**Walk-behind laser concrete screed: product brief**

**Who it is for**
- Small flooring contractors and hire yards, who order from our catalogue.
- They now strike off slabs by hand. They want one operator to lay a flat floor to a laser.
- We expect to sell 150 a year.

**What it must do**
- Strike off, compact and smooth a strip 3.05 m (10 ft) wide in one pass.
- Follow the site's rotating laser, whose plane lies 1.75 to 1.9 m above the finished slab, within 3 mm over the full width.
- Work on slabs up to 150 mm thick, with its wheels on the base under the concrete.
- Leave the finished surface unbroken when its wheels, singly or together, drop into a 50 mm rut.
- Lift its working parts 100 mm clear of a 150 mm slab, with 20 kg of concrete stuck to them.

**Loads and speed**
- Concrete pushes back on the striking edge with 1,500 N.
- An operator may lean on the handles with 500 N.
- Travel at 20 m/min.

**Getting to the pour**
- Pass a 1.5 m gate, with the wide working parts taken off.
- Weigh at most 500 kg, ready to work.
- Be craned onto upper floors with slings.

**Site conditions**
- A full working day without mains power; stops to restore its energy take at most 10 minutes.
- Outdoors, wet, 0 to 45 °C, splashed with concrete and hosed down daily.

**Open**
- Layout, power source, materials, processes and suppliers are the designer's choice.

# The design

## What a rut does to a 3 m edge

The wheels run on rough ground while the edge must hold 3 mm. On a rigid machine with a 1,070 mm track, a 50 mm rut under one wheel tilts a 3,048 mm head by 142 mm from end to end. The head must therefore be free of the wheels' roll and pitch, and each end of the striking edge needs its own correction.

| Choice | Taken | Alternative, and why it loses |
|---|---|---|
| Support | Two wheels and the float | A third wheel 860 mm behind the axle: a 50 mm rut there moves the float, 1,578 mm ahead, by 92 mm |
| Height control | An actuator at each end of the plow | One lift for the whole head cannot correct tilt |
| Head linkage | Parallelogram | A single arm, 1,087 mm long, turns the float by 8° on a 150 mm slab; its attack angle is only 5° |
| Energy | Petrol engine and hydraulics | Batteries for the same hydraulics: wheels and vibrator at full flow take 16.4 L/min at 140 bar, or 3.8 kW. Eight hours need 31 kWh, about 200 kg of cells at 150 Wh/kg, which breaks the 500 kg limit |

## Letting the body move

The axle hangs under the frame on a pin along the travel, with 10° of roll each way. A 50 mm rut under one wheel takes 2.7°. A cylinder locks this joint for travelling; the control box frees it whenever the vibrator runs.

In pitch the machine is free about its axle. I estimate 451 kg with full tanks and a mass centre 51 mm ahead of the axle. That puts 226 N m / 1.578 m = 143 N on the float, which rides on the surface that the plow has just cut. On a 150 mm slab the drag adds 1,500 N × 0.15 m / 1.578 m = 143 N.

If both wheels drop 50 mm, the body pitches 1.8° and the plow, 422 mm from the float's trailing edge, shifts 13 mm. The actuators move at 25 mm/s and need 0.5 s. At a screeding speed of 4 m/min, a 711 mm tyre takes 2.7 s to sink that far.

## Plow, float and vibrator

The plow is a dished blade 3,066 mm long, carried on two bars centred at x = ±915. Each end hangs on an actuator and two short parallel links. Bronze swivels let the ends rise separately, and one has a slot to take up the change in length. A laser receiver on each end's mast stands 1,690 to 1,940 mm above the striking edge.

The float is a two-cell extrusion. Two half-disc weights shake it: 0.0045 kg m × (576 rad/s)² = 1.5 kN at 5,500 rpm. I estimate its bending mode near 2,900 rpm, so the drive gives 3,900 to 5,500 rpm or nothing. Rubber isolators part the float from the head frame.

Two aluminium tubes, 44.45 × 6.35, carry the head frame. Half the drag, 750 N, acts 741 mm outside the tower plates. Shared by two tubes with a section modulus of 6,380 mm³ each, that gives at most 44 MPa, or 95 at the wheels' full push, where 6061 yields near 110 beside a weld; the side plates that tie the tubes' ends lower it.

## Force at each axis

| Axis | Needed | Rated |
|---|---|---|
| Each wheel | 1,500 N × 0.3555 m / 2 = 267 N m | 300 N m, 580 peak |
| Lift | 103 kg of head and stuck concrete at 1.087 m, plus the linkage: about 1,230 N m | 1,800 N m |
| Each plow end | Half of about 50 kg of plow, masts and stuck concrete, 245 N, plus 750 N × tan 30° from the links at the low end of travel: 680 N | 1,100 N |
| Side lock | 20 kg of concrete at the plow's tip: 300 N m | 700 N m |
| Kickstand, head off | About 1.0 kN at 363 mm: 360 N m; 600 N m with 500 N on the handles | 480 N m to move it; when down, its valve holds 12 kN at 82 mm, 980 N m |

The wheels' continuous rating leaves only 190 N for rolling resistance; soft ground and deep concrete draw on the peak. Each wheel turns at 54°/s, which is 20 m/min. The wheel motors' own bearings must carry 2.2 kN each, with the tyre's middle 200 mm outside the mounting face; the maker has yet to confirm that bearings and shaft may take it. There is no gearing.

The lift cylinder has a lever of 223 to 236 mm over its range. At 70 bar it pulls 10.6 kN, or at least 2,370 N m.

The pump gives 10 cm³ × 3,600 rpm = 36 L/min. At 140 bar that is 8.4 kW, or 9.9 kW at a usual pump efficiency of 0.85. The engine's 10.3 kW leaves little for hot air: its output at 45 °C has to be worked out, and the valves' joint flow limited to suit.

## Making 150 a year

Laser cutting, bending and welding need little tooling at this volume. Only plow and float justify dies: both need one constant section over 3 m.

| Pieces | Material | Process |
|---|---|---|
| Frame, axle box, lift arm | Mild steel S235 | Laser cut, bent or sawn; welded |
| Pivot tubes, plow uprights, bridges | Steel S355 | Sawn or laser cut, reamed after welding |
| Pins, pivot shafts, hubs | Steel C45 | Bright bar; hubs turned |
| Vibrator shaft, weights | Mild steel S235 | Turned; laser cut |
| Plow, float | Aluminium 6063-T6 | Extruded, sawn, drilled |
| Side plates, lugs, cross tubes | Aluminium 6061-T6 | Laser cut or sawn; welded |
| Tower plates, hood, console, side panels | Aluminium 5052-H32 | Laser cut and bent |
| Motor bracket; swivels | 6061-T6; phosphor bronze | Milled |
| Tail pipe; its flange | Stainless 304 | Bent tube; laser cut |
| Float caps | HDPE | Routed |

Welding pulls holes out of line, so most pivot holes are reamed afterwards. The lift arm's skins sit 3 mm inside its side plates to leave room for the weld.

Engine, pump, valves, wheel motors, cylinders, actuators, wheels, caster and laser controls are bought. Pivot bushes are replaceable sintered bronze, and greased tubes keep slurry out.

## Hoses past a hot pipe

Work hoses run forward over the oil tank. The vibrator's two leave through the hood's nose with the actuators' cords, and cross the arm in a sleeve. Quick couplings at the tower separate the vibrator's hoses, and plugs separate the actuators' cords.

The exhaust drops through the deck near the battery. A bright aluminium shield stands 42 mm from the pipe's axis, which leaves 29 mm of air. The starter's cables and the fans' lead go round its outside.

## Building and servicing it

1. Weld and coat the frames. Fit motors and hubs to the axle, then pin it to the frame.
2. Fit the cooler, then the engine with its tail pipe on, then pump, oil tank, heat shield, valves and controls.
3. Add kickstand, console, arm and top link.
4. Build the head aside: vibrator on float, head frame on isolators, then links, actuators and plow. Pin it on.
5. Fit panels, wheels and hood.

The hood opens 65°. The heat shield comes off before tank or engine.

## Checked against the brief

The model that follows lacks the changes called for below, among them the axle's move, the powered castor and thicker tower plates, and all hold up its release.

| Target | Verdict |
|---|---|
| 150 a year | Tooling suits it: only the two extrusions need dies. The welding and assembly hours for three machines a week have to be worked out |
| 3.05 m strip | Width met: plow 3,066 mm, float 3,048 mm (10 ft). Compaction and finish to be tested |
| Laser at 1.75 to 1.9 m | Met: 1.69 to 1.94 m |
| Within 3 mm | To be tested |
| 150 mm slab | Met: the lift reaches 300 mm above wheel level |
| 50 mm ruts | The joints have the travel; the surface is to be tested |
| 100 mm clear, 20 kg stuck | Not met by the machine alone: 149 mm under the float and 131 mm under the plow at its lowest, but only with the operator bearing down |
| 1,500 N push | To be tested: the continuous rating leaves 190 N for wheels that wade through concrete, and they need a grip of 0.36 on the wet base. The wading drag has to be measured, and the motors' continuous rating raised to match |
| 20 m/min | Not shown: 2.7 L/min / 300 cm³ = 9 rpm gives 20.1 m/min only without motor leakage or tyre squash. The wheels' flow must be set higher, by the loss measured |
| 500 N on the handles | Handlebar met: all of it on one grip's end gives 83 MPa beside the weld, where 6061 yields near 110. The console's uprights are to be tested. Such a load also lifts the head off the concrete, a miss: the axle must move back, and the battery forward out of the side lock's way, until the weight ahead of the axle outweighs 500 N × 1.25 m = 625 N m, against 226 N m now. Whether fresh concrete bears the heavier float has to be tested |
| 1.5 m gate | Met: 1,324 mm with the head off |
| 500 kg | To be weighed with the castor and the thicker tower plates on: the estimate of 451 kg with full tanks leaves 49 kg for them |
| Crane | Four eyes; to be proof loaded |
| Full day, 10-minute stops | To be timed: refilling the 7 L tank in 10 minutes takes only 0.7 L/min, but the hot engine must cool first |
| 0 to 45 °C, wet | To be tested, as are concrete splashes and daily hosing. The cooler sheds 1.5 kW at 30 K over the air |

Trade-offs, the first and last of which still need a change:

- **Holding the head up.** The kickstand alone does not keep the head off the ground. The operator bears down with 226 N m / 1.25 m = 181 N, and about 180 N more with 20 kg stuck to the plow. Letting go drops the head, so a powered castor ahead of the axle must be down before the head can rise, and stay locked down until the head is lowered; its place has to be worked out, within the 49 kg left.
- **Mass.** My budget was 392 kg. The pieces add up to an estimated 432 kg dry.
- **Float welds.** At top speed in a thin layer of concrete, I estimate that weights 12.7 thick would put 15 to 17 MPa on the lugs' weld toes, against a fatigue limit near 12. The weights are therefore 6.35 thick: 17 MPa / 2 = 8.5 MPa. The welds still need regular inspection, and whether the 1.5 kN left compacts the slab has to be tested.
- **Stalled head.** At the wheels' full push of 3.26 kN on the plow's edge, 676 mm below the top link, the head pin takes 3.26 kN × 676 / 320 = 6.9 kN. Bosses that reached in from the tower plates to a narrow arm might yield at their welds. The arm's nose tube therefore runs out to the plates, whose pin holes have no weld beside them. Half the force, 62 mm outside the arm's sides, bends the tube with 3.45 kN × 62 mm / 3,500 mm³ = 61 MPa; the steel of the sides, welded there, yields at 235. The top link takes the other 6.9 - 3.26 = 3.63 kN at the tower plates' necks, 164 mm inside their feet. Unless the apex pin keeps the necks from turning, each foot is twisted by 1.81 kN × 164 mm = 298 N m. Where the plate is 155 wide, beside the rear tube's weld, that gives 3 × 298 N m / (155 mm × (7.94 mm)²) = 91 MPa in shear, and the weld may yield: welded 5052 does so near 50. The plates must be thicker; 12.7 would give 36 MPa. They then have to be tested at this push, and these welds need regular inspection.

design.py (build123d, millimetres) builds the pieces and their assembly, and ends with product, the parts list, where each made piece names the folder of its shop programs. Its other words: bodies: what moves as one, the first standing still; joins: how the copies of a body hold; joints: a tree, each at 0 in the pose drawn; stops: copies that meet at the end of a range; loops: pins that close a linkage; rolls: how it runs on the floor; cables: drawn only; order: each copy with the way it comes from, and how far; show: about six seconds of the product at work; along: threaded on before the wire is fixed; digs: goes into the ground; yearly: how many are made in a year; spec: the ratings, loads, sizes and flows of such a product; drives: what moves each axis; tools: tool points with their payload. Part 1 of 6:

FILE: design.py
"""Walk-behind laser concrete screed with a 10 ft head, on wide tyres.

x runs along the head, y from the head to the operator, z up; the axle is at y = 0.
Flat pieces that stand along the machine are sketched in its side view, as (y, z).
"""

import math
from contextlib import contextmanager

from build123d import *


SIDES = (-1, 1)
X, Y, Z = Vector(1, 0, 0), Vector(0, 1, 0), Vector(0, 0, 1)


def sin(degrees):
    return math.sin(math.radians(degrees))


def cos(degrees):
    return math.cos(math.radians(degrees))


def tan(degrees):
    return math.tan(math.radians(degrees))


def polar(start, length, angle):
    return (start[0] + length * cos(angle), start[1] + length * sin(angle))


def swung(point, pivot, angle):
    return polar(polar(pivot, point[0] - pivot[0], angle), point[1] - pivot[1], angle + 90)


# ---------------------------------------------------------------- stock and standard holes
GA16, GA13, GA11, GA10 = 1.52, 2.28, 3.04, 3.42  # sheet
PLATE, QUARTER, HEAD_PLATE, LUG, THICK, BLOCK = 4.76, 6.35, 7.94, 9.53, 15.88, 19.05  # plate, 3/16 to 3/4 in
TUBE_WALL, LIGHT_WALL = 3.175, 1.6
BEND_R = {GA16: 2, GA13: 3, GA11: 4, PLATE: 6, QUARTER: 8, HEAD_PLATE: 12}  # inside radius on the brake
CLEAR = {3: 3.4, 5: 5.5, 6: 6.6, 8: 9, 10: 11, 12: 13.5}  # ISO 273, medium
PITCH = {3: 0.5, 5: 0.8, 6: 1, 8: 1.25, 10: 1.5, 12: 1.75, 14: 1.5, 16: 2, 19.05: 1.59, 20: 1.5, 22: 1.5, 25.4: 1.27, 42.8: 1.41}
WASHER = {8: (8.4, 16, 1.6), 10: (10.5, 20, 2), 12: (13, 24, 2.5)}  # ISO 7089
WEDGE_WASHER = (8.7, 13.5, 2.5)
CLINCH_HOLE = {5: 6.4, 6: 8.7}  # self-clinching nuts
CLINCH_STUD, CLINCH_STUD_LENGTH = 6, 18  # a self-clinching stud takes a hole of its own size
SLIP = 0.3  # play of a tube or bar in the hole that it is welded into

# ---------------------------------------------------------------- pivots: 3/4 in pins, but shoulder screws at the plow
PIN, PIN_HOLE, PIN_END, PIN_CHAMFER = 19.05, 19.3, 11, 1
LINCH_HOLE, LINCH_BACK = 4.8, 6.5
EYE_WIDTH, LUG_GAP = 50, 52
LUG_X = (LUG_GAP + LUG) / 2
PIVOT_TUBE, SLEEVE_TUBE, HEAVY_WALL = 34.925, 31.75, 6.35
BUSH_SEAT, BUSH_PRESS, BUSH_BORE, BUSH_LENGTH, BUSH_FLANGE, BUSH_LIP = 23.8125, 0.04, 19.13, 22.225, 33.3, 3.175  # flanged bush 3/4 x 15/16 x 1 in
END_PLAY, BUSH_LEAD, SEAT_DEPTH = 0.5, 0.6, BUSH_LENGTH + 3
SHAFT_THREAD, SHAFT_DRILLED = 22, 29
SHOULDER, SWIVEL_PIN, SWIVEL_GRIP, SHOULDER_UNDER = 12, 16, 60, 0.04  # ISO 7379 shoulder screws, f9, in reamed holes
NIPPLES = {"roll": (150, -55), "kickstand": (-60, 150), "arm": (-90, 160), "nose": (-90, 0), "link": (90, 0)}  # round its tube and along it

# ---------------------------------------------------------------- wheels and axle
TYRE_R, TYRE_WIDTH, RIM_R, RIM_WIDTH = 355.5, 254, 152.4, 178  # 28 x 10-12 on a 12 x 7 rim
AXLE_Z, TYRE_X, TREAD_BLOCKS = TYRE_R, 535, 16
BEAM_HALF, BEAM_WIDTH, BEAM_BOTTOM, BEAM_TOP = 335, 176, 258, 433
ROLL_Z = BEAM_TOP + PIVOT_TUBE / 2
MOTOR_PILOT, MOTOR_BOLTS, MOTOR_NOSE, MOTOR_BACK = 82.55, 104.4, 57, 150  # SAE wheel mount
TAPER_D, TAPER, TAPER_KEY, TAPER_THREAD = 31.75, 1 / 8, 7.94, 25.4  # SAE J501 1 1/4 in taper, with a 5/16 in square key and a 1-20 UNEF thread
TAPER_KEY_TO = 20  # the hub's keyway clears the key, which stands half its height over the cone
HUB_X, HUB_BOSS, HUB_D, HUB_FLANGE, HUB_FACE, HUB_LENGTH, HUB_PILOT = 400, 60, 139, 20, 36, 44, 64
WHEEL_PCD, RIM_BORE, RIM_DISC = 110, 80, 4  # 4/110 ATV wheel
EXTENSION_LENGTH, EXTENSION_SEAT, EXTENSION_BORE, LUG_THREAD, LUG_DRILLED = 71, 19, 20, 30, 38
EXTENSION_HOLE, EXTENSION_HOLLOW, HUB_PCD = 40, 50, 101.6  # the hub's screws lie inside the inner seal
HUB_SPIGOT, RIM_SPIGOT = HUB_PILOT - 0.08, RIM_BORE - 0.2
EXTENSION_X = HUB_X + HUB_FACE + GA11
WHEEL_FACE = EXTENSION_X + EXTENSION_LENGTH
OUTER_GUARD, INNER_GUARD, SEAL_LIP, SEAL_SQUEEZE = 240, 120, 8, 1.5
GUARD_X = BEAM_HALF + LUG
LOCK_X, LOCK_LOW, LOCK_LENGTH, LOCK_STROKE, LOCK_RIB_X = -200, 462, 270, 70, 64
LOCK_PAD, LOCK_FOOT = (100, 146), BEAM_TOP + QUARTER

# ---------------------------------------------------------------- upper frame
FRAME_HALF, FRAME_FRONT, FRAME_REAR, FRAME_TOP, DECK_Z = 285, -290, 845, 950, 526
UNDER_DECK = DECK_Z - GA10
PANEL_X = FRAME_HALF + PLATE
FRONT_TUBE, TOP_TUBE, TOP_TUBE_Y, TOP_TUBE_Z = 50.8, 38.1, -253, 919
POST_REAR = TOP_TUBE_Y + TOP_TUBE / 2
EAR_X = 221
FRONT_EYE, FRONT_EYE_X, REAR_EYE, EYE_HOLE = (-285, 1065), 215, (880, 1105), 29
HANGER_Y = BEAM_WIDTH / 2 + BUSH_LIP + END_PLAY
REAR_FACE = FRAME_REAR + GA13
REAR_PANEL_TOP, BUMPER_D = 1059, 20
BUMPER_Y, REAR_RIB, REAR_RIB_Z, RIB_DEPTH = FRAME_REAR - 25, 19.05, (712, 940), 25.4
BAR, BAR_X, BAR_Z, RAIL_Z, RAIL_LENGTH = 25.4, (-135, -45, 45, 135), (615, 840), (740, 825), 440
STUD, STUD_LENGTH, STUD_HOLE, STUD_HOLE_AT, STUD_Z = 12.7, 40, 3.2, 32, 812
LEG, LEG_X, LEG_Z, TAIL_BAR_Z = 31.75, 186, (472, 645), 490
TAIL_LOW, SKID_Y, SKID_BOLTS, SKID_LENGTH, SKID_WIDTH = 428, 815, (465, 500), 60, 45
PANEL_BOLTS = [(-253, 875), (-253, 647), (172, 890), (172, 650), (533, 935), (697, 512)]
HARNESS_HOLE, LEAD_HOLE, HARNESS_X, HARNESS_Z, BOWDEN_X = 30, 16, -182, 775, (-112, -90)  # under the console's lowest height
HOSE_HOLE_X, HOSE_HOLE, HOSE_HOLE_R = 10, (200, 84), 20

# ---------------------------------------------------------------- power unit
CRANK_Y, CRANK_HEIGHT, RISER_HEIGHT, RISER_WIDTH, PTO_X = 620, 133, 50, 70, -35
CRANK_Z = DECK_Z + RISER_HEIGHT + CRANK_HEIGHT
ENGINE_FEET_X, ENGINE_FEET_Y = (PTO_X - 38, PTO_X - 132), (CRANK_Y - 98, CRANK_Y + 98)
CRANK_D, CRANK_KEY, CRANK_OUT, BELL_PCD, BELL_LENGTH = 25.4, 6.35, 88, 165.1, 150  # SAE J609 B
PUMP_PILOT, PUMP_BOLTS, PUMP_SHAFT, PUMP_KEY, PUMP_OUT = 82.55, 106.4, 19.05, 4.76, 44  # SAE A
TANK_X, TANK_Y, TANK_LENGTH, TANK_WIDTH, TANK_HEIGHT = 92, 205, 365, 250, 195  # 16 litres
TANK_TOP_T = PLATE  # it carries the return filter
TANK_Z, TANK_FOOT_X, TANK_BOLTS = DECK_Z + QUARTER, 140, 286
BOSS_D, BOSS_HEIGHT = 38, 14
FILLER_X, FILTER_X, SUCTION, DRAIN, SUMP_X = -110, 100, (95, 40), (-20, 100), 48
BATTERY_AT, BATTERY, BATTERY_BOLTS = (-190, 178), (131, 196, 160), 153  # group U1
VALVES, VALVE_PITCH, FIRST_VALVE = ("right wheel", "kickstand", "left wheel", "side lock", "lift", "vibrator"), 38, 206
VALVE_X = {name: FIRST_VALVE - i * VALVE_PITCH for i, name in enumerate(VALVES)}
BANK_Y, BANK_Z, BANK_DEPTH, BANK_HEIGHT, BANK_ENDS, BANK_FOOT = FRAME_REAR - REAR_RIB - QUARTER, 860, 84, 90, (-23, 282), 10
BANK_BOLTS = [(x, z) for x in (BANK_ENDS[0] + 10, BANK_ENDS[1] - 10) for z in (-60, 60)]
DUCT_Y, DUCT_LEFT, DUCT_TOP, DUCT_LAP = 809, -152, REAR_RIB_Z[0] - QUARTER / 2, 7
COOLER_X, COOLER_Z, COOLER, COOLER_HEADER, COOLER_EAR = 105, 640, (260, 45, 120), 20, 3  # beside the crankcase and over the riser, where its fans blow free
COOLER_BOLTS = (324, 64)
EXHAUST_AT, EXHAUST_BOLTS = (-52, 392, 865), 48
TAIL_PIPE, TAIL_PIPE_R, TAIL_PIPE_TURN, TAIL_PIPE_FEEDS = 25.4, 50.8, 60, (130, 112, 120)
TAIL_PIPE_X = EXHAUST_AT[0] - 2 * TAIL_PIPE_R * (1 - cos(TAIL_PIPE_TURN)) - TAIL_PIPE_FEEDS[1] * sin(TAIL_PIPE_TURN)
CRANKCASE_HALF, PIPE_STAY_Z, PIPE_STAY_X, PIPE_STAY_BOLTS, PIPE_STAY_UP = 118, 586, -165, 30, 18
ENGINE_SHIFT = Vector(60, -50, 0)  # the engine is lowered so far off its place, and slid home with the tail pipe in a slot of the deck
SHIELD_OFF, SHIELD_LEFT, SHIELD_REAR, SHIELD_TOP, SHIELD_SLOPE, SHIELD_SILL = 42, -235, 480, 880, (165, 280), 16  # the tail pipe's heat shield
SHIELD_X, SHIELD_Y, SHIELD_ROOM = EXHAUST_AT[0] + SHIELD_OFF, EXHAUST_AT[1] - SHIELD_OFF, 50  # its hot faces, and how far cables keep from them
SHIELD_FEET, SHIELD_FOOT_OUT, SHIELD_STUD_OUT, SHIELD_STUD_END, SHIELD_HOLE = (140, 110), 28, 17, 11, 7  # ISO 273, coarse
BULKHEAD_Y, BULKHEAD_Z, BULKHEAD_HALF = POST_REAR + GA11, (730, 938), 244
CONTROL_AT, CONTROL_SCREWS = (110, 865), 196
BOX_AT, BOX, BOX_WALL, BOX_SCREWS, LID_T, LID_SCREWS, GLAND_PITCH, GLAND_Z = (-124, 858), (200, 150, 50), 3, 216, 4, (182, 132), 24, 18
BOARD, BOARD_CORNER, BOARD_T, BOARD_UP, BOARD_STANDOFF = (150, 80), 3, 1.6, 22, 11
BOARD_HOLES = [(i * 70, j * 35) for i in SIDES for j in SIDES] + [(-4, -18)]  # the fifth is behind the terminals
SENSOR_AT, RELAY_AT, SENSOR_SCREWS = (110, -150), (-170, -150), 60
TERMINALS = {"plus": -56, "actuators": -36, "minus": -14, "valves": 6, "fans": 24, "side lock": 42, "lock signal": 58}  # along the board's lower edge
TERMINAL_Y, TERMINAL_PITCH = -32, 5.08

# ---------------------------------------------------------------- hood and side panels
HOOD_HALF, HOOD_R = 300, 8
HOOD_LINE = [(843, 1073), (-170, 1073), (-350, 1020), (-503, 880), (-503, 644)]
SKIRT_LINE = [(843, 953), (-150, 953), (-200, 953), (-380, 833), (-380, 574)]
HOOD_TOP, NOSE_Y, NOSE_BOTTOM = HOOD_LINE[0][1], *HOOD_LINE[-1]
CROWN_Y, CROWN_HALF, CROWN_LENGTH, CROWN_HEIGHT, CROWN_SLOPE = 406, 290, 432, 47, 38
ROUND_VENT, FRONT_VENT, FRONT_VENT_AT, MESH_LAP = 330, (210, 130), 90, 12
MESH_HOLE, MESH_PITCH = (25, 16), (32, 21)
SLOT_WIDTH, SLOT_MOUTH, SLOT_FLARE_Z = 84, 152, 800
HINGE, HINGE_X, HINGE_LENGTH, HINGE_LEAF, HINGE_OPEN = (-499, 637), 193, 160, 3, 65
HINGE_BOLTS, HINGE_BOLT_Z, LEAF_SCREWS, LEAF_SCREW_Y = (-67, -44, 44, 67), 666, (-50, 50), -468
STAY_X, STAY_LOW, STAY_HIGH, STAY_EYE, STAY_STROKE, STAY_SPARE = 268, (-345, 680), (-320, 990), 12, 175, 3
HANDLE_Y, HANDLE_SCREWS = 770, 150
LATCH_Y, LATCH_HOLE, LATCH_NOTCH, LATCH_TRAVEL = 807, (56, 32), (70, 826), 10
PAWL_NOSE = LATCH_NOTCH[1] - LATCH_Y + 5
BULGE_Y, BULGE_Z, BULGE_LENGTH, BULGE_R, BULGE_ARC = 555, 725, 520, 290, 40
DOOR_Y, DOOR_LENGTH, DOOR_ARC, DOOR_SCREWS = -135, 200, 25, 170

# ---------------------------------------------------------------- console
CONSOLE_AT, CONSOLE_TILT, CONSOLE_HALF, CONSOLE_LENGTH, CONSOLE_DEPTH = (880, 1072), 8, 232, 400, 78
CONSOLE_BOLTS, CONSOLE_STEP = [(30, -42), (75, -42)], 70
CONSOLE_SHIM = GA11  # of the gauge that fills the gap as welded, 1.52 to 4.76
UPRIGHT_X = CONSOLE_HALF + CONSOLE_SHIM
FLOOR_PLAY, FLOOR_LUG, FLOOR_INSET = 1.5, (26, 24), 17
FLOOR_SCREWS = [(s * (CONSOLE_HALF - GA11 - FLOOR_INSET), y) for s in SIDES for y in (140, 300)]
HANDLEBAR, HANDLEBAR_AT, HANDLEBAR_HALF, GRIP_LENGTH = 25.4, (380, -54), 414, 172
ROCKER_HOLE, ROWS = (21.1, 36.8), (222, 308, 356)  # the standard cut-out for sealed rockers, 0.830 x 1.450 in
ROCKERS = [(x, row) for row, xs in zip(ROWS, ((-10, -58, -177), (192, 150, 122, 94, 66, 38, -136, -175), (187, -185))) for x in xs]
RED_ROCKERS = [(143, ROWS[2]), (-143, ROWS[2])]
STOP_AT, KEY_AT, HORN_AT, METER_AT = (-79, ROWS[1]), (184, ROWS[0]), (-62, ROWS[2]), (120, ROWS[0])
THROTTLE_AT, CHOKE_AT, BUBBLE_AT, TOGGLES, METER_HOLE = (-124, 205), (180, 95), (0, 130), [(70, 266), (40, 266)], 52
CONNECTOR_HOLE, CONNECTOR_THREAD, CONNECTOR_Y = 43, 42.8, 75  # shell size 24
BOWDEN_R, BOWDEN_DROP, BOWDEN_LOOP_Y = 80, 50, 1010  # the push-pull cables leave straight through the floor and sweep to the rear panel
LEAD_HOLE_Y, PRESENCE_LEAD = HANDLEBAR_AT[0] - 26, HANDLEBAR_AT[0] - 23

# ---------------------------------------------------------------- kickstand, drawn down and placed raised
KICK_PIVOT, KICK_RAISED, KICK_PIN, KICK_BASE, KICK_ARM_X = (555, 455), 34, (574, 354), (345, 468), 75
KICK_TUBE, KICK_WALL, KICK_LOBE = 44.45, 11.1125, 33  # it bears the cylinder's 12 kN at mid-span
CASTER_Y, CASTER_HEIGHT, CASTER_R, CASTER_TRAIL, CASTER_BOLTS, CASTER_PLATE = 860, 262, 110, 58, 80, 5
KICK_CLOSED = math.dist(KICK_BASE, KICK_PIN)
KICK_STROKE = math.dist(KICK_BASE, swung(KICK_PIN, KICK_PIVOT, KICK_RAISED)) - KICK_CLOSED

# ---------------------------------------------------------------- lift linkage: a parallelogram
ARM_PIVOT, ARM_REACH, ARM_SLOPE, ARM_HALF, ARM_DEPTH, ARM_INSET = (-275, 364), 1087, 9, 110, 62, 3
ARM_KNEE, ROD_PIN = polar(ARM_PIVOT, 845, 180 - ARM_SLOPE), polar(ARM_PIVOT, 484, 180 - ARM_SLOPE)
ARM_EYE = (ARM_PIVOT[0] - ARM_REACH, ARM_PIVOT[1])
ARM_LINE = [ARM_PIVOT, ARM_KNEE, ARM_EYE]
ARM_SLOT, CHEEK_LENGTH = 70, 300
LINK_RISE = 320
LINK_PIVOT, APEX = [(y, z + LINK_RISE) for y, z in (ARM_PIVOT, ARM_EYE)]
LIFT_BASE, LIFT_STROKE, LIFT_OUT = (-290, 600), 89, 68  # base pin
LIFT_LENGTH = math.dist(LIFT_BASE, ROD_PIN)
LINK_INNER, LINK_INNER_WALL, LINK_COPE, LINK_INNER_END = 22.225, 2.3, 12, 760
LINK_OUTER, LINK_OUTER_WALL, LINK_OUTER_START, LINK_OUTER_END = 25.4, 1.5, 560, 1015
LINK_LOCK, LINK_LOCK_STEP, LINK_LOCK_HOLE, PLUG_COLLAR, PLUG_SPIGOT = 670, 25, 8.1, 12, 20
ROD_END_THREAD = 19.05  # 3/4-16 UNF, the shank of a rod end with a 3/4 in bore
PLUG_FIT = LINK_OUTER - 2 * LINK_OUTER_WALL - 0.16

# ---------------------------------------------------------------- float: u along its sole from the tail, v up
FLOAT_HALF, FLOAT_TAIL, FLOAT_ATTACK, FLOAT_HEIGHT, FLOAT_TOP, FLOAT_LIP, FLOAT_WALL = 1524, -1528, 5, 70, 182, 50, 3.2
FLOAT_BOX = [(0, 0), (FLOAT_TOP, 0), (214, 52), (FLOAT_TOP, FLOAT_HEIGHT), (0, FLOAT_HEIGHT)]
LIP_T, LIP_CORNER, LIP_CENTRE, LIP_BEVEL = 4, 35, (FLOAT_HALF - 32, 32 - FLOAT_LIP), 60
FLOAT_ORIGIN = (FLOAT_TAIL, FLOAT_LIP * sin(FLOAT_ATTACK))
CAP_T, CAP_PLUG, CAP_SCREWS, CAP_HOLE, CAP_PILOT, CAP_DRILLED = 6.35, 12.7, (45, 140), 4.5, 3.2, 14
LUG_SPAN, LUG_HEIGHT, LUG_BOLT_V = 180, 30, 85
SIDE_TOE, CENTRE_TOE = 30, 100  # the lugs are welded on, since the float is longer than a mill's table, and their toes run out flat
RIBS_U = (QUARTER / 2, LUG_SPAN - QUARTER / 2)
FLOAT_WEB, TAIL_HAUNCH, NOSE_HAUNCH = 178, 20, 15
CENTRE_BOLTS, CENTRE_HALF = (-200, -133, 133, 200), 222
SADDLE_X, SADDLE_WIDTH, SADDLE_TOP, SADDLE_BOLTS, ISOLATOR = 968, 88, 110, 51, (25, 15, 8.5)
ISOLATOR_X = [s * SADDLE_X + i * SADDLE_BOLTS / 2 for s in SIDES for i in SIDES]
FOOT_BOLT_X, FOOT_BOLTS, FOOT_WIDTH = 972, (22, 158), 47

# ---------------------------------------------------------------- vibrator, on the float
VIBRATOR_BASE, VIBRATOR_V, VIBRATOR_FRONT, VIBRATOR_REAR, VIB_WALL = 112, 252, 36, 151, 12.7  # the motor stands 16 over the front cross tube
VIB_TOE, VIB_TOE_TIP, VIB_KNEE, VIB_KNEE_R, VIB_RIB_X = 150, 2, (78, 130), 30, 100  # the walls run out on the base in toes, which are welded round and ground smooth
BASE_PLAY, BASE_LIFT = 0.3, 4  # between the lugs, and over their welds
BASE_FACES = (QUARTER + BASE_PLAY, LUG_SPAN - QUARTER - BASE_PLAY)
HOUSING_LINE = [(92, 205), (48, 298), (-48, 298), (-92, 205)]
COVER_SCREW_AT, COVER_THREAD, COVER_DRILLED, COVER_START, COVER_LENGTH = 28, 10, 14, VIBRATOR_FRONT + 0.5, 142
GREASE_HOLE, GREASE_UP, GREASE_U = 16, 78, {-1: 130, 1: 66}
VIB_PILOT, VIB_BOLTS, VIB_EAR, VIB_SHAFT, VIB_KEY, VIB_OUT = 50.8, 82.55, 10, 12.7, 3.175, 27  # SAE AA
VIB_SEAT, BRACKET_HEIGHT, BRACKET_FOOT, BRACKET_THREAD, BRACKET_DRILLED = VIB_PILOT + 0.05, 38, 8, 18, 24
VIB_COUPLING, COUPLING_HUB, COUPLING_GAP, COUPLING_NOTCH = 30, 11, 13, 34  # jaw coupling, size 14
BEARINGS = {"front": (25.4, 99, 35.7, 13, 15.5), "rear": (19.05, 90, 33.3, 11, 11.5)}  # bore, bolt centres, height, foot, ear: UCFL205-16 and UCFL204-12
BEARING_HOLE, RING_CLEAR, SET_SCREW, SHAFT_D, JOURNAL_PLAY, WEIGHT_R, WEIGHT_T = 11.9, 2, 5, 31.75, 0.02, 41.5, QUARTER
SHOULDER_PLAY = 2.5  # at the rear bearing, which slides on its journal to suit the welded walls
MOTOR_FACE = VIBRATOR_FRONT - BRACKET_HEIGHT
SHAFT_TIP = MOTOR_FACE + VIB_OUT + COUPLING_GAP
SHAFT_STEPS = [u - SHAFT_TIP for u in (VIBRATOR_FRONT + VIB_WALL + RING_CLEAR, VIBRATOR_FRONT + VIB_WALL + BEARINGS["front"][2],
                                       VIBRATOR_REAR - BEARINGS["rear"][2] - SHOULDER_PLAY, VIBRATOR_REAR - RING_CLEAR)]

# ---------------------------------------------------------------- head frame
CROSS_TUBE, FRONT_TUBE_AT, REAR_TUBE_AT, TUBE_LOBE = 44.45, (-1556, 165), (-1322, 186), 31
CROSS_WALL = 6.35  # both tubes run through from side to side, and bear the wheels' full push of 3.3 kN at 60 MPa
SIDE_X, SIDE_GAP = 925, 24.1
TWIN = (SIDE_GAP + HEAD_PLATE) / 2
HEAD_HALF = SIDE_X + SIDE_GAP / 2 + HEAD_PLATE
TOWER_X, TOWER_NECK_X, TOWER_KNEE, TOWER_SLANT = 176, 12, 396, 45
ARM_NOSE_HALF = TOWER_X - BUSH_LIP - END_PLAY  # the arm's nose reaches the tower plates, which need no bosses
COUPLER_AT, COUPLER_BOLTS, COUPLER_BOLT_Z = (220, -1408, 395), 18, 360
PLUG_OFFSET, PLUG_Z, PLUG_TIE_Z = 31, 365, 447
TIES, TIE_ANGLE = (480, 630, 680), 235

# ---------------------------------------------------------------- plow, links and masts
LINK_Y, LINK_HIGH, LINK_SPACING, LINK_LENGTH, LINK_DROOP, LINK_BUSH, LINK_WIDTH = -1318, 233, 94, 100, 15, 16, 23
UPRIGHT = polar((LINK_Y, LINK_HIGH), LINK_LENGTH, -LINK_DROOP)
UPRIGHT_R, UPRIGHT_EYE = 14, 35
ACTUATOR_TOP, ACTUATOR_LOW = (-1238, 537), (UPRIGHT[0], UPRIGHT[1] + UPRIGHT_EYE)
ACTUATOR_LENGTH, ACTUATOR_STROKE, ACTUATOR_OUT = math.dist(ACTUATOR_TOP, ACTUATOR_LOW), 100, 76
BRIDGE_WIDTH, BRIDGE_HEIGHT, BRIDGE_TOP, BRIDGE_END, SWIVEL_IN, SWIVEL_ARM = 25.4, 38.1, -28, 15, 48, 42
SWIVEL_PLAY, CHEEK_PLAY, SWIVEL_SLOT, SWIVEL_TAIL, THROAT_R, CHEEK_HEIGHT, WEB_ROOM = 0.15, 0.4, 7, 20, 7, 70, 4
SWIVEL_HEIGHT, SWIVEL_GAP = SWIVEL_GRIP - 2 * SWIVEL_PLAY, SWIVEL_GRIP - THICK - LUG
SWIVEL_DEPTH = SWIVEL_GAP - 2 * CHEEK_PLAY
SWIVEL_Y, SWIVEL_Z = UPRIGHT[0] + UPRIGHT_R - BRIDGE_WIDTH / 2, UPRIGHT[1] + BRIDGE_TOP - BRIDGE_HEIGHT / 2
PLOW_PIN_X = SIDE_X - SWIVEL_IN - SWIVEL_ARM
WEB_X = PLOW_PIN_X - SWIVEL_TAIL - WEB_ROOM - LUG
PLOW_HALF, PLOW_Y, PLOW_Z, PLOW_FLAT, PLOW_LEG, PLOW_FLARE, PLOW_RIB, PLOW_RIB_GAP = 1533, -1156, 96, 43, 50, 25, 24, 54
PLOW_BAR, PLOW_BAR_X, PLOW_BAR_BOLTS = (150, 25.4, 50.8), 915, 100
BRACKET_BACK = PLOW_Y - PLATE - PLOW_BAR[1]
BRACKET_FACE = BRACKET_BACK - THICK
WING_FOOT, WING_LENGTH, WING_ANGLE, WING_BOLTS, WING_BOLT_UP = 103, 105, 40, (24, 80), 30
MAST_X, MAST_Y, PIPE_CLAMP_Z, PIPE_CLAMP, PIPE_CLAMP_BOLTS = 1028, -1258, (175, 390), (66, 86, 30), 66  # DIN 3015-1, size 6
MAST_PLATE = 12.7
SOCKET, SOCKET_WALL, SOCKET_Z, POLE, POLE_Z, MAST_TRAVEL = 50.8, 3, (110, 660), 44.45, (360, 1826), 250
COLLAR_D, COLLAR_HEIGHT, COLLAR_LUG, COLLAR_REACH, COLLAR_SCREW, COLLAR_SLIT, COLLAR_FILLET = 64, 96, 26, 56, 46, 2.5, 8.5
LEVERS = {-1: [(1, -1, -90), (-1, 1, 150)], 1: [(-1, 1, -90), (1, 1, 40)]}  # on each mast: upper or lower, the side that it is on, how it is turned
RECEIVER, RECEIVER_Y, RECEIVER_Z = (112, 52, 245), 76, 1698


# ================================================================ sketching and folding
def lobe(centre, radius):
    """A corner of an outline that wraps round a circle."""
    return (*centre, radius, "lobe")


def outline(*corners):
    """A face through corners: (a, b) is sharp, (a, b, r) is rounded, lobe() goes round a hole."""
    spots = [Vector(c[0], c[1]) for c in corners]
    hand = math.copysign(1, sum(a.cross(b).Z for a, b in zip(spots, spots[1:] + spots[:1])))
    radii = [c[2] if len(c) == 4 else 0 for c in corners]
    lines = []
    for a, b, ra, rb in zip(spots, spots[1:] + spots[:1], radii, radii[1:] + radii[:1]):
        way, lean = (b - a).normalized(), (ra - rb) / (b - a).length
        out = way * lean + way.cross(Z) * (hand * math.sqrt(1 - lean**2))
        lines.append([a + out * ra, b + out * rb, Z.cross(out) * hand])
    arcs = []
    for corner, before, after in zip(corners, lines[-1:] + lines, lines):
        if len(corner) == 3:
            back = corner[2] * tan(abs(before[2].get_angle(after[2])) / 2)
            before[1], after[0] = before[1] - before[2] * back, after[0] + after[2] * back
        if len(corner) > 2:
            arcs.append(Edge.make_tangent_arc(before[1], before[2], after[0]))
    return Face(Wire.combine(arcs + [Edge.make_line(a, b) for a, b, _ in lines if (b - a).length > 1e-6])[0])


def oval(centres, ear, middle):
    """A two-bolt flange."""
    return outline(lobe((centres / 2, 0), ear), lobe((0, 0), middle), lobe((-centres / 2, 0), ear), lobe((0, 0), middle))


def beside(points, distance):
    """The line through points, moved to its left."""
    spots = [Vector(*p) for p in points]
    lefts = [Z.cross(b - a).normalized() for a, b in zip(spots, spots[1:])]
    moved = [p + (m + n) * (distance / (1 + m.dot(n))) for p, m, n in zip(spots, lefts[:1] + lefts, lefts + lefts[-1:])]
    return [(p.X, p.Y) for p in moved]


def strip(points, t, r=None):
    """The section of a bent strip: one face runs through points, the metal lies to their left."""
    r, far, spots = r or BEND_R[t], beside(points, t), [Vector(*p) for p in points]
    lefts = [(b - a).cross(c - b).Z > 0 for a, b, c in zip(spots, spots[1:], spots[2:])]
    near_bends = [(*p, r + t * left) for p, left in zip(points[1:], lefts)]
    far_bends = [(*p, r + t * (not left)) for p, left in zip(far[1:], lefts)]
    return outline(points[0], *near_bends, points[-1], far[-1], *far_bends[::-1], far[0])


def bend(plane, a, b, angle, t, r=None):
    """Bends the sheet that stands on plane along its edge a to b (clockwise), up for a positive angle. Gives the plane of the flange."""
    r, up = r or BEND_R[t], plane.z_dir
    a, b = plane.from_local_coords(a), plane.from_local_coords(b)
    along = (b - a).normalized()
    centre = a + up * (r + t if angle > 0 else -r)
    axis = Axis(centre, along * math.copysign(1, angle))
    add(Solid.revolve(Face(Wire.make_polygon([a, b, b + up * t, a + up * t])), abs(angle), axis))
    return Plane(centre + (a - centre).rotate(axis, abs(angle)), along, up.rotate(axis, abs(angle)))


def holes(d, *spots):
    with Locations(*spots):
        Circle(d / 2, mode=Mode.SUBTRACT)


def grid(x_step, y_step, centre=(0, 0)):
    return [(centre[0] + i * x_step / 2, centre[1] + j * y_step / 2) for i in (SIDES if x_step else [0]) for j in (SIDES if y_step else [0])]


def bolt_circle(pcd, count, start=0):
    return [polar((0, 0), pcd / 2, start + 360 * i / count) for i in range(count)]


def diamonds(half_x, half_y):
    """The centres of a mesh's openings within a rectangle."""
    columns, rows = int((2 * half_x - MESH_HOLE[0]) / MESH_PITCH[0]), int((2 * half_y - MESH_HOLE[1]) / MESH_PITCH[1])
    return [(i * MESH_PITCH[0] / 2, j * MESH_PITCH[1] / 2) for j in range(-rows, rows + 1) for i in range(-columns, columns + 1) if (i + j) % 2 == 0]


def diamond():
    return outline((MESH_HOLE[0] / 2, 0), (0, MESH_HOLE[1] / 2), (-MESH_HOLE[0] / 2, 0), (0, -MESH_HOLE[1] / 2))


def at(point, way=Z, x_way=None):
    """A place whose z points along way."""
    return Location(Plane(origin=point, z_dir=way, x_dir=x_way))


def rod(d, z0, z1, place=Location(), mode=Mode.ADD):
    with Locations(place * Pos(0, 0, (z0 + z1) / 2)):
        Cylinder(d / 2, abs(z1 - z0), mode=mode)


def bore(d, z0, z1, place=Location()):
    rod(d, z0, z1, place, Mode.SUBTRACT)


def block(xs, ys, zs, r=0, mode=Mode.ADD):
    """A box between two values of x, y and z, with upright edges of radius r."""
    face = outline(*[(x, y, r) if r else (x, y) for x, y in ((xs[0], ys[0]), (xs[1], ys[0]), (xs[1], ys[1]), (xs[0], ys[1]))])
    extrude(Pos(0, 0, zs[0]) * face, zs[1] - zs[0], dir=Z, mode=mode)


def hexagon(flats, z0, z1, place=Location(), mode=Mode.ADD):
    extrude(place * Pos(0, 0, z0) * outline(*bolt_circle(flats / cos(30), 6)), z1 - z0, dir=Plane(place).z_dir, mode=mode)


def turned(*profile, mode=Mode.ADD):
    """Revolves a profile of (radius, z) about z."""
    revolve(Plane.XZ * outline(*profile), Axis.Z, mode=mode)


def blind_hole(place, d, drilled, thread=0, thread_depth=0):
    """A drilled hole with its point, going down from place, tapped to thread_depth."""
    mouth = [(thread / 2, 0), (thread / 2, -thread_depth), (d / 2, -thread_depth)] if thread else [(d / 2, 0)]
    section = outline((0, 0), *mouth, (d / 2, -drilled), (0, -drilled - d / 2 / tan(59)))
    add(place * Solid.revolve(Plane.XZ * section, 360, Axis.Z), mode=Mode.SUBTRACT)


def tapped_hole(place, size, thread_depth, drilled):
    blind_hole(place, round(size - PITCH[size] + 0.01, 1), drilled, size, thread_depth)


def reamed_hole(place, d, reamed, drilled):
    blind_hole(place, d - 0.5, drilled)
    bore(d, -reamed, 0, place)


def on_float(u, v):
    """A point of the float's section, in the side view."""
    return polar(polar(FLOAT_ORIGIN, u, FLOAT_ATTACK), v, FLOAT_ATTACK + 90)


def on_console(s, h):
    """A point of the console's section, in the side view."""
    return polar(polar(CONSOLE_AT, s, -CONSOLE_TILT), h, 90 - CONSOLE_TILT)


# ================================================================ tubes, pins and bushes
def square_tube(size, length, wall=TUBE_WALL):
    with BuildPart() as p:
        with BuildSketch():
            RectangleRounded(size, size, 1.5 * wall)
            RectangleRounded(size - 2 * wall, size - 2 * wall, 0.5 * wall, mode=Mode.SUBTRACT)
        extrude(amount=length / 2, both=True)
    return p.part


def round_tube(d, wall, length):
    with BuildPart() as p:
        Cylinder(d / 2, length)
        Hole(d / 2 - wall)
    return p.part


def nipple_seat(which, d=PIVOT_TUBE):
    angle, along = NIPPLES[which]
    return Rot(0, 0, angle) * at((d / 2, 0, along), X)


def pivot_tube(which, length, d=PIVOT_TUBE, wall=HEAVY_WALL):
    """A heavy tube with a reamed seat for a bush at each end; grease goes in between them and drives the slurry out."""
    with BuildPart() as p:
        add(round_tube(d, wall, length))
        for s in SIDES:
            mouth = at(Z * (s * length / 2), Z * s)
            reamed_hole(mouth, BUSH_SEAT, SEAT_DEPTH, SEAT_DEPTH)
            with Locations(mouth):
                CounterSinkHole(BUSH_SEAT / 2, BUSH_SEAT / 2 + 0.5, 1, 90)
        bore(6, -d / 2, 0, nipple_seat(which, d))
    return p.part


def sleeve(length):
    """A heavy tube, reamed for a pin."""
    return round_tube(SLEEVE_TUBE, (SLEEVE_TUBE - PIN_HOLE) / 2, length)


def pin_length(span):
    return round(span) + 2 * PIN_END


def clevis_pin(span):
    """A pin through lugs that measure span outside, drilled for two linch pins."""
    with BuildPart() as p:
        Cylinder(PIN / 2, pin_length(span))
        chamfer(p.edges().filter_by(GeomType.CIRCLE), PIN_CHAMFER)
        for s in SIDES:
            bore(LINCH_HOLE, -PIN, PIN, at(Z * (s * (pin_length(span) / 2 - LINCH_BACK)), X))
    return p.part


def tapped_shaft(length):
    """A pivot shaft through two plates, which a bolt and a large washer keep at each end."""
    with BuildPart() as p:
        Cylinder(PIN / 2, length)
        chamfer(p.edges().filter_by(GeomType.CIRCLE), PIN_CHAMFER)
        for s in SIDES:
            tapped_hole(at(Z * (s * length / 2), Z * s), 10, SHAFT_THREAD, SHAFT_DRILLED)
    return p.part


SPANS = {"short": LUG_GAP + 2 * LUG, "roll": 2 * (HANGER_Y + THICK), "head": 2 * (TOWER_X + HEAD_PLATE), "apex": 2 * (TOWER_NECK_X + HEAD_PLATE)}


def make_short_pin():
    return clevis_pin(SPANS["short"])


def make_roll_pin():
    return clevis_pin(SPANS["roll"])


def make_head_pin():
    return clevis_pin(SPANS["head"])


def make_apex_pin():
    return clevis_pin(SPANS["apex"])


def make_arm_shaft():
    return tapped_shaft(2 * (EAR_X + LUG))


def make_rod_shaft():
    return tapped_shaft(2 * ARM_HALF)


def make_kickstand_shaft():
    return tapped_shaft(2 * PANEL_X)


# ================================================================ upper frame
TANK_FEET = grid(2 * TANK_FOOT_X, TANK_BOLTS, (TANK_X, TANK_Y))
DECK_NUTS = grid(SENSOR_SCREWS, 0, SENSOR_AT) + grid(SENSOR_SCREWS, 0, RELAY_AT)
SHIELD_STUDS = [*[(SHIELD_LEFT + x, SHIELD_Y - SHIELD_STUD_OUT) for x in (SHIELD_STUD_END, SHIELD_FEET[0] - SHIELD_STUD_END)],
                *[(SHIELD_X + SHIELD_STUD_OUT, SHIELD_REAR - y) for y in (SHIELD_STUD_END, SHIELD_FEET[1] - SHIELD_STUD_END)]]


def make_deck():
    """The floor of the power unit."""
    with BuildPart() as p:
        with BuildSketch():
            with Locations((0, (FRAME_FRONT + FRAME_REAR) / 2)):
                Rectangle(2 * FRAME_HALF, FRAME_REAR - FRAME_FRONT)
            with Locations((LOCK_X + 8, 0)):
                RectangleRounded(100, LUG_GAP, 8, mode=Mode.SUBTRACT)
            with Locations((HOSE_HOLE_X, 0)):
                RectangleRounded(*HOSE_HOLE, HOSE_HOLE_R, mode=Mode.SUBTRACT)
            holes(32, *[(x, y) for x in ENGINE_FEET_X for y in ENGINE_FEET_Y])  # a socket reaches the engine bolts
            pipe = Vector(TAIL_PIPE_X, EXHAUST_AT[1])
            SlotCenterPoint(pipe + ENGINE_SHIFT / 2, pipe, TAIL_PIPE + 20, mode=Mode.SUBTRACT)
            holes(BOSS_D + 14, (TANK_X + SUMP_X, TANK_Y))
            holes(CLINCH_HOLE[6], *TANK_FEET)
            holes(CLINCH_HOLE[5], *DECK_NUTS)
            holes(CLINCH_STUD, *SHIELD_STUDS)
            holes(8, *grid(BATTERY_BOLTS, 0, BATTERY_AT))
        extrude(amount=GA10)
    return p.part


def make_side_frame():
    with BuildPart() as p:
        with BuildSketch(Plane.YZ):
            add(outline((FRAME_FRONT, UNDER_DECK), (330, UNDER_DECK, 30), (470, TAIL_LOW, 30), (FRAME_REAR, TAIL_LOW, 6), (FRAME_REAR, FRAME_TOP),
                        (-285, FRAME_TOP, 20), (-370, 850, 20), (-370, 590, 20), (FRAME_FRONT, 562, 6)))
            with Locations((-40, 735)):
                RectangleRounded(370, 340, 25, mode=Mode.SUBTRACT)
            with Locations((500, 735)):
                RectangleRounded(600, 340, 25, mode=Mode.SUBTRACT)
            holes(CLEAR[8], *PANEL_BOLTS)
            holes(PIN_HOLE, KICK_PIVOT)
            holes(CLEAR[10], *[(SKID_Y, z) for z in SKID_BOLTS])
        extrude(amount=PLATE / 2, both=True)
    return p.part


def make_front_tube():
    return square_tube(FRONT_TUBE, 2 * PANEL_X)


def make_top_tube():
    return square_tube(TOP_TUBE, 2 * FRAME_HALF)


def make_arm_ear():
    """Hangs round the front tube and carries the lift arm's shaft."""
    front, rear, low = FRAME_FRONT - SLIP, FRAME_FRONT + FRONT_TUBE + SLIP, UNDER_DECK - FRONT_TUBE
    with BuildPart() as p:
        with BuildSketch(Plane.YZ):
            add(outline((front, UNDER_DECK - 4), (-306, UNDER_DECK - 4, 4), lobe(ARM_PIVOT, 26), (-218, 462, 20), (-125, 468, 6), (-125, UNDER_DECK),
                        (rear, UNDER_DECK), (rear, low, 2), (front, low, 2)))
            holes(PIN_HOLE, ARM_PIVOT)
        extrude(amount=LUG / 2, both=True)
    return p.part


def make_roll_hanger():
    """A cross member that carries one end of the roll pin."""
    with BuildPart() as p:
        with BuildSketch(Plane.XZ):
            add(outline((PANEL_X, UNDER_DECK), (-PANEL_X, UNDER_DECK), (-PANEL_X, 496), (-60, 486, 20), lobe((0, ROLL_Z), 26), (60, 486, 20), (PANEL_X, 496)))
            holes(PIN_HOLE, (0, ROLL_Z))
        extrude(amount=THICK / 2, both=True)
    return p.part


def make_keel():
    """A rib under the deck that carries the kickstand cylinder."""
    with BuildPart() as p:
        with BuildSketch(Plane.YZ):
            add(outline((HANGER_Y + THICK, UNDER_DECK), (HANGER_Y + THICK, 498), (280, 490, 30), lobe(KICK_BASE, 22), (410, 498, 30), (550, 505, 4), (550, UNDER_DECK)))
            holes(PIN_HOLE, KICK_BASE)
        extrude(amount=LUG / 2, both=True)
    return p.part


def make_centre_post():
    """One of two plates that carry the lift cylinder and the top link, reamed as a pair and welded in on jig pins."""
    top = TOP_TUBE_Z - TOP_TUBE / 2
    with BuildPart() as p:
        with BuildSketch(Plane.YZ):
            add(outline((POST_REAR, DECK_Z), (FRAME_FRONT, DECK_Z), lobe(LIFT_BASE, 28), (-303, 700, 40), (POST_REAR - TOP_TUBE, top), (POST_REAR, top)))
            holes(PIN_HOLE, LIFT_BASE, LINK_PIVOT)
        extrude(amount=LUG / 2, both=True)
    return p.part


def make_lifting_eye():
    foot = TOP_TUBE_Z + TOP_TUBE / 2
    with BuildPart() as p:
        with BuildSketch(Plane.YZ):
            add(outline((POST_REAR, foot), (POST_REAR - TOP_TUBE, foot), lobe(FRONT_EYE, 32)))
            holes(EYE_HOLE, FRONT_EYE)
        extrude(amount=LUG / 2, both=True)
    return p.part


def make_lock_tower():
    """One of two plates that carry the side-lock cylinder, reamed as a pair and welded in on a jig pin."""
    with BuildPart() as p:
        with BuildSketch(Plane.XZ):
            add(outline(*[(s * (LOCK_RIB_X + LUG / 2), DECK_Z) for s in SIDES], lobe((0, LOCK_LOW + LOCK_LENGTH), 24)))
            holes(PIN_HOLE, (0, LOCK_LOW + LOCK_LENGTH))
        extrude(amount=LUG / 2, both=True)
    return p.part


def make_lock_rib():
    """Runs from hanger to hanger under the ends of the lock towers."""
    with BuildPart() as p:
        Box(LUG, 2 * HANGER_Y, RIB_DEPTH)
    return p.part


def make_rear_rib():
    """Leads the handlebar's load from the rear panel into the side frames."""
    with BuildPart() as p:
        Box(2 * FRAME_HALF, REAR_RIB, QUARTER)
    return p.part

def make_valve_plate():
    """Spans the rear ribs and carries the valve bank, whose weight trims the head's."""
    low, high = REAR_RIB_Z[0] - QUARTER / 2, REAR_RIB_Z[1] + QUARTER / 2
    with BuildPart() as p:
        with BuildSketch(Plane.XZ):
            add(outline((BANK_ENDS[0] - 4, low, 5), (BANK_ENDS[1] + 2, low, 5), (BANK_ENDS[1] + 2, high, 5), (BANK_ENDS[0] - 4, high, 5)))
            holes(CLEAR[8], *[(x, BANK_Z + z) for x, z in BANK_BOLTS])
        extrude(amount=QUARTER / 2, both=True)
    return p.part


def make_engine_riser():
    """A channel across the deck under two of the engine's feet."""
    half = RISER_WIDTH / 2
    with BuildPart() as p:
        extrude(Plane.YZ * strip([(half, 0), (half, RISER_HEIGHT), (-half, RISER_HEIGHT), (-half, 0)], PLATE), FRAME_HALF, both=True)
        with Locations(*[(s * x, 0, RISER_HEIGHT) for x in ENGINE_FEET_X for s in SIDES]):
            Hole(CLEAR[10] / 2)
    return p.part


def make_cooler_duct():
    """Leads the air from the rear grille to the cooler, which it carries."""
    outside, wall = BEND_R[GA13] + GA13, Plane((0, DUCT_Y + GA13, 0), X, -Y)
    corners = [(DUCT_LEFT + outside, DECK_Z), (DUCT_LEFT + outside, DUCT_TOP - outside), (FRAME_HALF, DUCT_TOP - outside), (FRAME_HALF, DECK_Z)]
    with BuildPart() as p:
        with BuildSketch(wall):
            add(outline(*corners))
            with Locations((COOLER_X, COOLER_Z)):
                RectangleRounded(COOLER[0], COOLER[2] - 2 * DUCT_LAP, 8, mode=Mode.SUBTRACT)
            holes(CLINCH_HOLE[6], *grid(*COOLER_BOLTS, (COOLER_X, COOLER_Z)))
        extrude(amount=GA13)
        for a, b in zip(corners[:2], corners[1:3]):
            with BuildSketch(bend(wall, a, b, -90, GA13)):
                Rectangle(math.dist(a, b), FRAME_REAR - DUCT_Y - outside, align=Align.MIN)
            extrude(amount=GA13)
    return p.part


BULKHEAD_NUTS = grid(CONTROL_SCREWS, 0, CONTROL_AT) + grid(BOX_SCREWS, 0, BOX_AT)


def make_bulkhead():
    """Carries the electrics behind the nose."""
    with BuildPart() as p:
        with BuildSketch(Plane.XZ):
            low, high = BULKHEAD_Z
            add(outline((-BULKHEAD_HALF, low, 10), (BULKHEAD_HALF - 60, low, 10), (BULKHEAD_HALF, low + 60, 10), (BULKHEAD_HALF, high, 10), (-BULKHEAD_HALF, high, 10)))
            holes(CLINCH_HOLE[5], *BULKHEAD_NUTS)
        extrude(amount=GA11)
    return p.part


def make_rear_panel():
    with BuildPart() as p:
        extrude(Plane.YZ * strip([(REAR_FACE, 500), (REAR_FACE, REAR_PANEL_TOP), (FRAME_REAR - 45, REAR_PANEL_TOP)], GA13), PANEL_X, both=True)
        with BuildSketch(Plane.XZ.offset(-REAR_FACE)):
            with Locations((0, 588)), GridLocations(0, 16, 1, 7):
                SlotOverall(280, 9)
            with Locations((HARNESS_X, HARNESS_Z)):
                Circle(HARNESS_HOLE / 2)
            with Locations(*[(x, HARNESS_Z) for x in BOWDEN_X]):
                Circle(LEAD_HOLE / 2)
        extrude(amount=GA13, mode=Mode.SUBTRACT)
        block([s * LATCH_NOTCH[0] / 2 for s in SIDES], (LATCH_Y - 30, LATCH_NOTCH[1]), (REAR_PANEL_TOP - GA13, REAR_PANEL_TOP), 4, Mode.SUBTRACT)
    return p.part


def make_rear_upright():
    """Carries the console at one of three heights, with a lifting eye and a tie-down eye."""
    with BuildPart() as p:
        with BuildSketch(Plane.YZ):
            add(outline((REAR_FACE, 690), (REAR_FACE, 1075), lobe(REAR_EYE, 29), (935, 1062, 20), (974, 1040, 15), lobe((948, 745), 28), (900, 690, 15)))
            holes(EYE_HOLE, REAR_EYE, (948, 745))
            holes(CLEAR[10], *[(y, z - step * CONSOLE_STEP) for y, z in (on_console(*spot) for spot in CONSOLE_BOLTS) for step in range(3)])
        extrude(amount=QUARTER / 2, both=True)
    return p.part


def make_guard_rail():
    return square_tube(BAR, RAIL_LENGTH, LIGHT_WALL)


def make_guard_bar():
    return square_tube(BAR, BAR_Z[1] - BAR_Z[0], LIGHT_WALL)


def make_rack_stud():
    """Keeps a spare hitch clip on the guard."""
    with BuildPart() as p:
        rod(STUD, 0, STUD_LENGTH)
        bore(STUD_HOLE, -STUD, STUD, at(Z * STUD_HOLE_AT, X))
    return p.part


def make_guard_leg():
    return square_tube(LEG, LEG_Z[1] - LEG_Z[0], LIGHT_WALL)


def make_tail_bar():
    return square_tube(LEG, 2 * LEG_X + LEG, LIGHT_WALL)


def make_skid():
    """An angle inside the side frame's tail, which takes the knocks when the machine is tipped back."""
    low = TAIL_LOW - PLATE
    with BuildPart() as p:
        extrude(Plane.XZ * strip([(-SKID_WIDTH, low), (0, low), (0, SKID_BOLTS[1] + 16)], PLATE), SKID_LENGTH / 2, both=True)
        for z in SKID_BOLTS:
            bore(CLEAR[10], -PLATE, 0, at((0, 0, z), X))
    return p.part


def make_nose_bracket():
    """Reaches forward from the side frame to a hood hinge."""
    inner = HINGE_X - HINGE_LENGTH / 2
    with BuildPart() as p:
        with BuildSketch():
            add(outline((FRAME_HALF, -300), (FRAME_HALF - 50, -300, 10), (inner, -440, 20), (inner, -484, 5), (FRAME_HALF, -484, 5)))
            holes(6, *[(HINGE_X + x, LEAF_SCREW_Y) for x in LEAF_SCREWS])
        extrude(amount=QUARTER / 2, both=True)
    return p.part


# ================================================================ axle and wheels
def make_axle_beam():
    """A channel, open below, that houses the wheel motors."""
    half = BEAM_WIDTH / 2
    with BuildPart() as p:
        extrude(Plane.YZ * strip([(half, BEAM_BOTTOM), (half, BEAM_TOP), (-half, BEAM_TOP), (-half, BEAM_BOTTOM)], PLATE), BEAM_HALF, both=True)
        with BuildSketch(Plane.XY.offset(BEAM_TOP)):
            with Locations(*grid(150, 0)):
                RectangleRounded(70, HOSE_HOLE[1], HOSE_HOLE_R)
        extrude(amount=-PLATE, mode=Mode.SUBTRACT)
    return p.part


def make_motor_plate():
    with BuildPart() as p:
        with BuildSketch():
            Circle(OUTER_GUARD / 2 + 6)
            with Locations((0, (BEAM_TOP + BEAM_BOTTOM) / 2 - AXLE_Z)):
                RectangleRounded(BEAM_WIDTH + 12, BEAM_TOP - BEAM_BOTTOM + 12, 6)
            holes(MOTOR_PILOT + 0.25, (0, 0))
            holes(CLEAR[12], *grid(MOTOR_BOLTS, MOTOR_BOLTS))
        extrude(amount=LUG)
    return p.part


def guard_band(d, length):
    """A rolled ring that keeps concrete off the motor's shaft."""
    with BuildPart() as p:
        with BuildSketch(Plane.XZ):
            with Locations((d / 2, 0)):
                Rectangle(GA13, length, align=(Align.MAX, Align.MIN))
        revolve(axis=Axis.Z, revolution_arc=359.5)
    return p.part


GUARDS = {"outer": (OUTER_GUARD, HUB_X + HUB_FACE - SEAL_LIP - GUARD_X), "inner": (INNER_GUARD, HUB_X + HUB_FLANGE - SEAL_LIP - GUARD_X)}


def make_outer_guard():
    return guard_band(*GUARDS["outer"])


def make_inner_guard():
    return guard_band(*GUARDS["inner"])


def make_roll_tube():
    return pivot_tube("roll", BEAM_WIDTH)


def make_lock_pad():
    """Leads the side lock's force across the beam's web to its flanges."""
    with BuildPart() as p:
        with BuildSketch():
            RectangleRounded(*LOCK_PAD, 12)
        extrude(amount=QUARTER)
    return p.part


def make_lock_lug():
    with BuildPart() as p:
        with BuildSketch(Plane.XZ):
            add(outline((-34, LOCK_FOOT), (34, LOCK_FOOT), lobe((0, LOCK_LOW), 20)))
            holes(PIN_HOLE, (0, LOCK_LOW))
        extrude(amount=LUG / 2, both=True)
    return p.part


def make_hub():
    """Keyed on the wheel motor's taper."""
    pilot = HUB_SPIGOT / 2
    with BuildPart() as p:
        turned((TAPER_D / 2, 0), (HUB_BOSS / 2 - 1, 0), (HUB_BOSS / 2, 1), (HUB_BOSS / 2, HUB_FLANGE), (HUB_D / 2, HUB_FLANGE), (HUB_D / 2, HUB_FACE),
               (pilot, HUB_FACE), (pilot, HUB_LENGTH - 1), (pilot - 1, HUB_LENGTH), ((TAPER_D - TAPER * HUB_LENGTH) / 2, HUB_LENGTH))
        block((0, TAPER_KEY_TO), (-TAPER_KEY / 2, TAPER_KEY / 2), (0, HUB_LENGTH), mode=Mode.SUBTRACT)
        with Locations((0, 0, HUB_FACE)), PolarLocations(HUB_PCD / 2, 4):
            Hole(12 / 2)
    return p.part


def make_guard_disc():
    """Turns with the hub and closes the outer guard."""
    with BuildPart() as p:
        with BuildSketch():
            Circle(OUTER_GUARD / 2 + 5)
            holes(HUB_PILOT + SLIP, (0, 0))
            holes(CLEAR[12], *bolt_circle(HUB_PCD, 4))
        extrude(amount=GA11)
    return p.part


def make_wheel_extension():
    """Sets the wide wheel out from the hub."""
    spigot, top = RIM_SPIGOT / 2, EXTENSION_LENGTH + RIM_DISC
    with BuildPart() as p:
        turned((HUB_PILOT / 2 + 1, 0), (HUB_D / 2, 0), (HUB_D / 2, EXTENSION_LENGTH), (spigot, EXTENSION_LENGTH), (spigot, top - 1), (spigot - 1, top),
               (EXTENSION_HOLE / 2, top), (EXTENSION_HOLE / 2, EXTENSION_HOLLOW), (HUB_PILOT / 2, EXTENSION_HOLLOW), (HUB_PILOT / 2, 1))
        with Locations((0, 0, EXTENSION_LENGTH)), PolarLocations(HUB_PCD / 2, 4):
            CounterBoreHole(CLEAR[12] / 2, EXTENSION_BORE / 2, EXTENSION_LENGTH - EXTENSION_SEAT)
        for spot in bolt_circle(WHEEL_PCD, 4, 45):
            tapped_hole(Pos(*spot, EXTENSION_LENGTH), 12, LUG_THREAD, LUG_DRILLED)
    return p.part
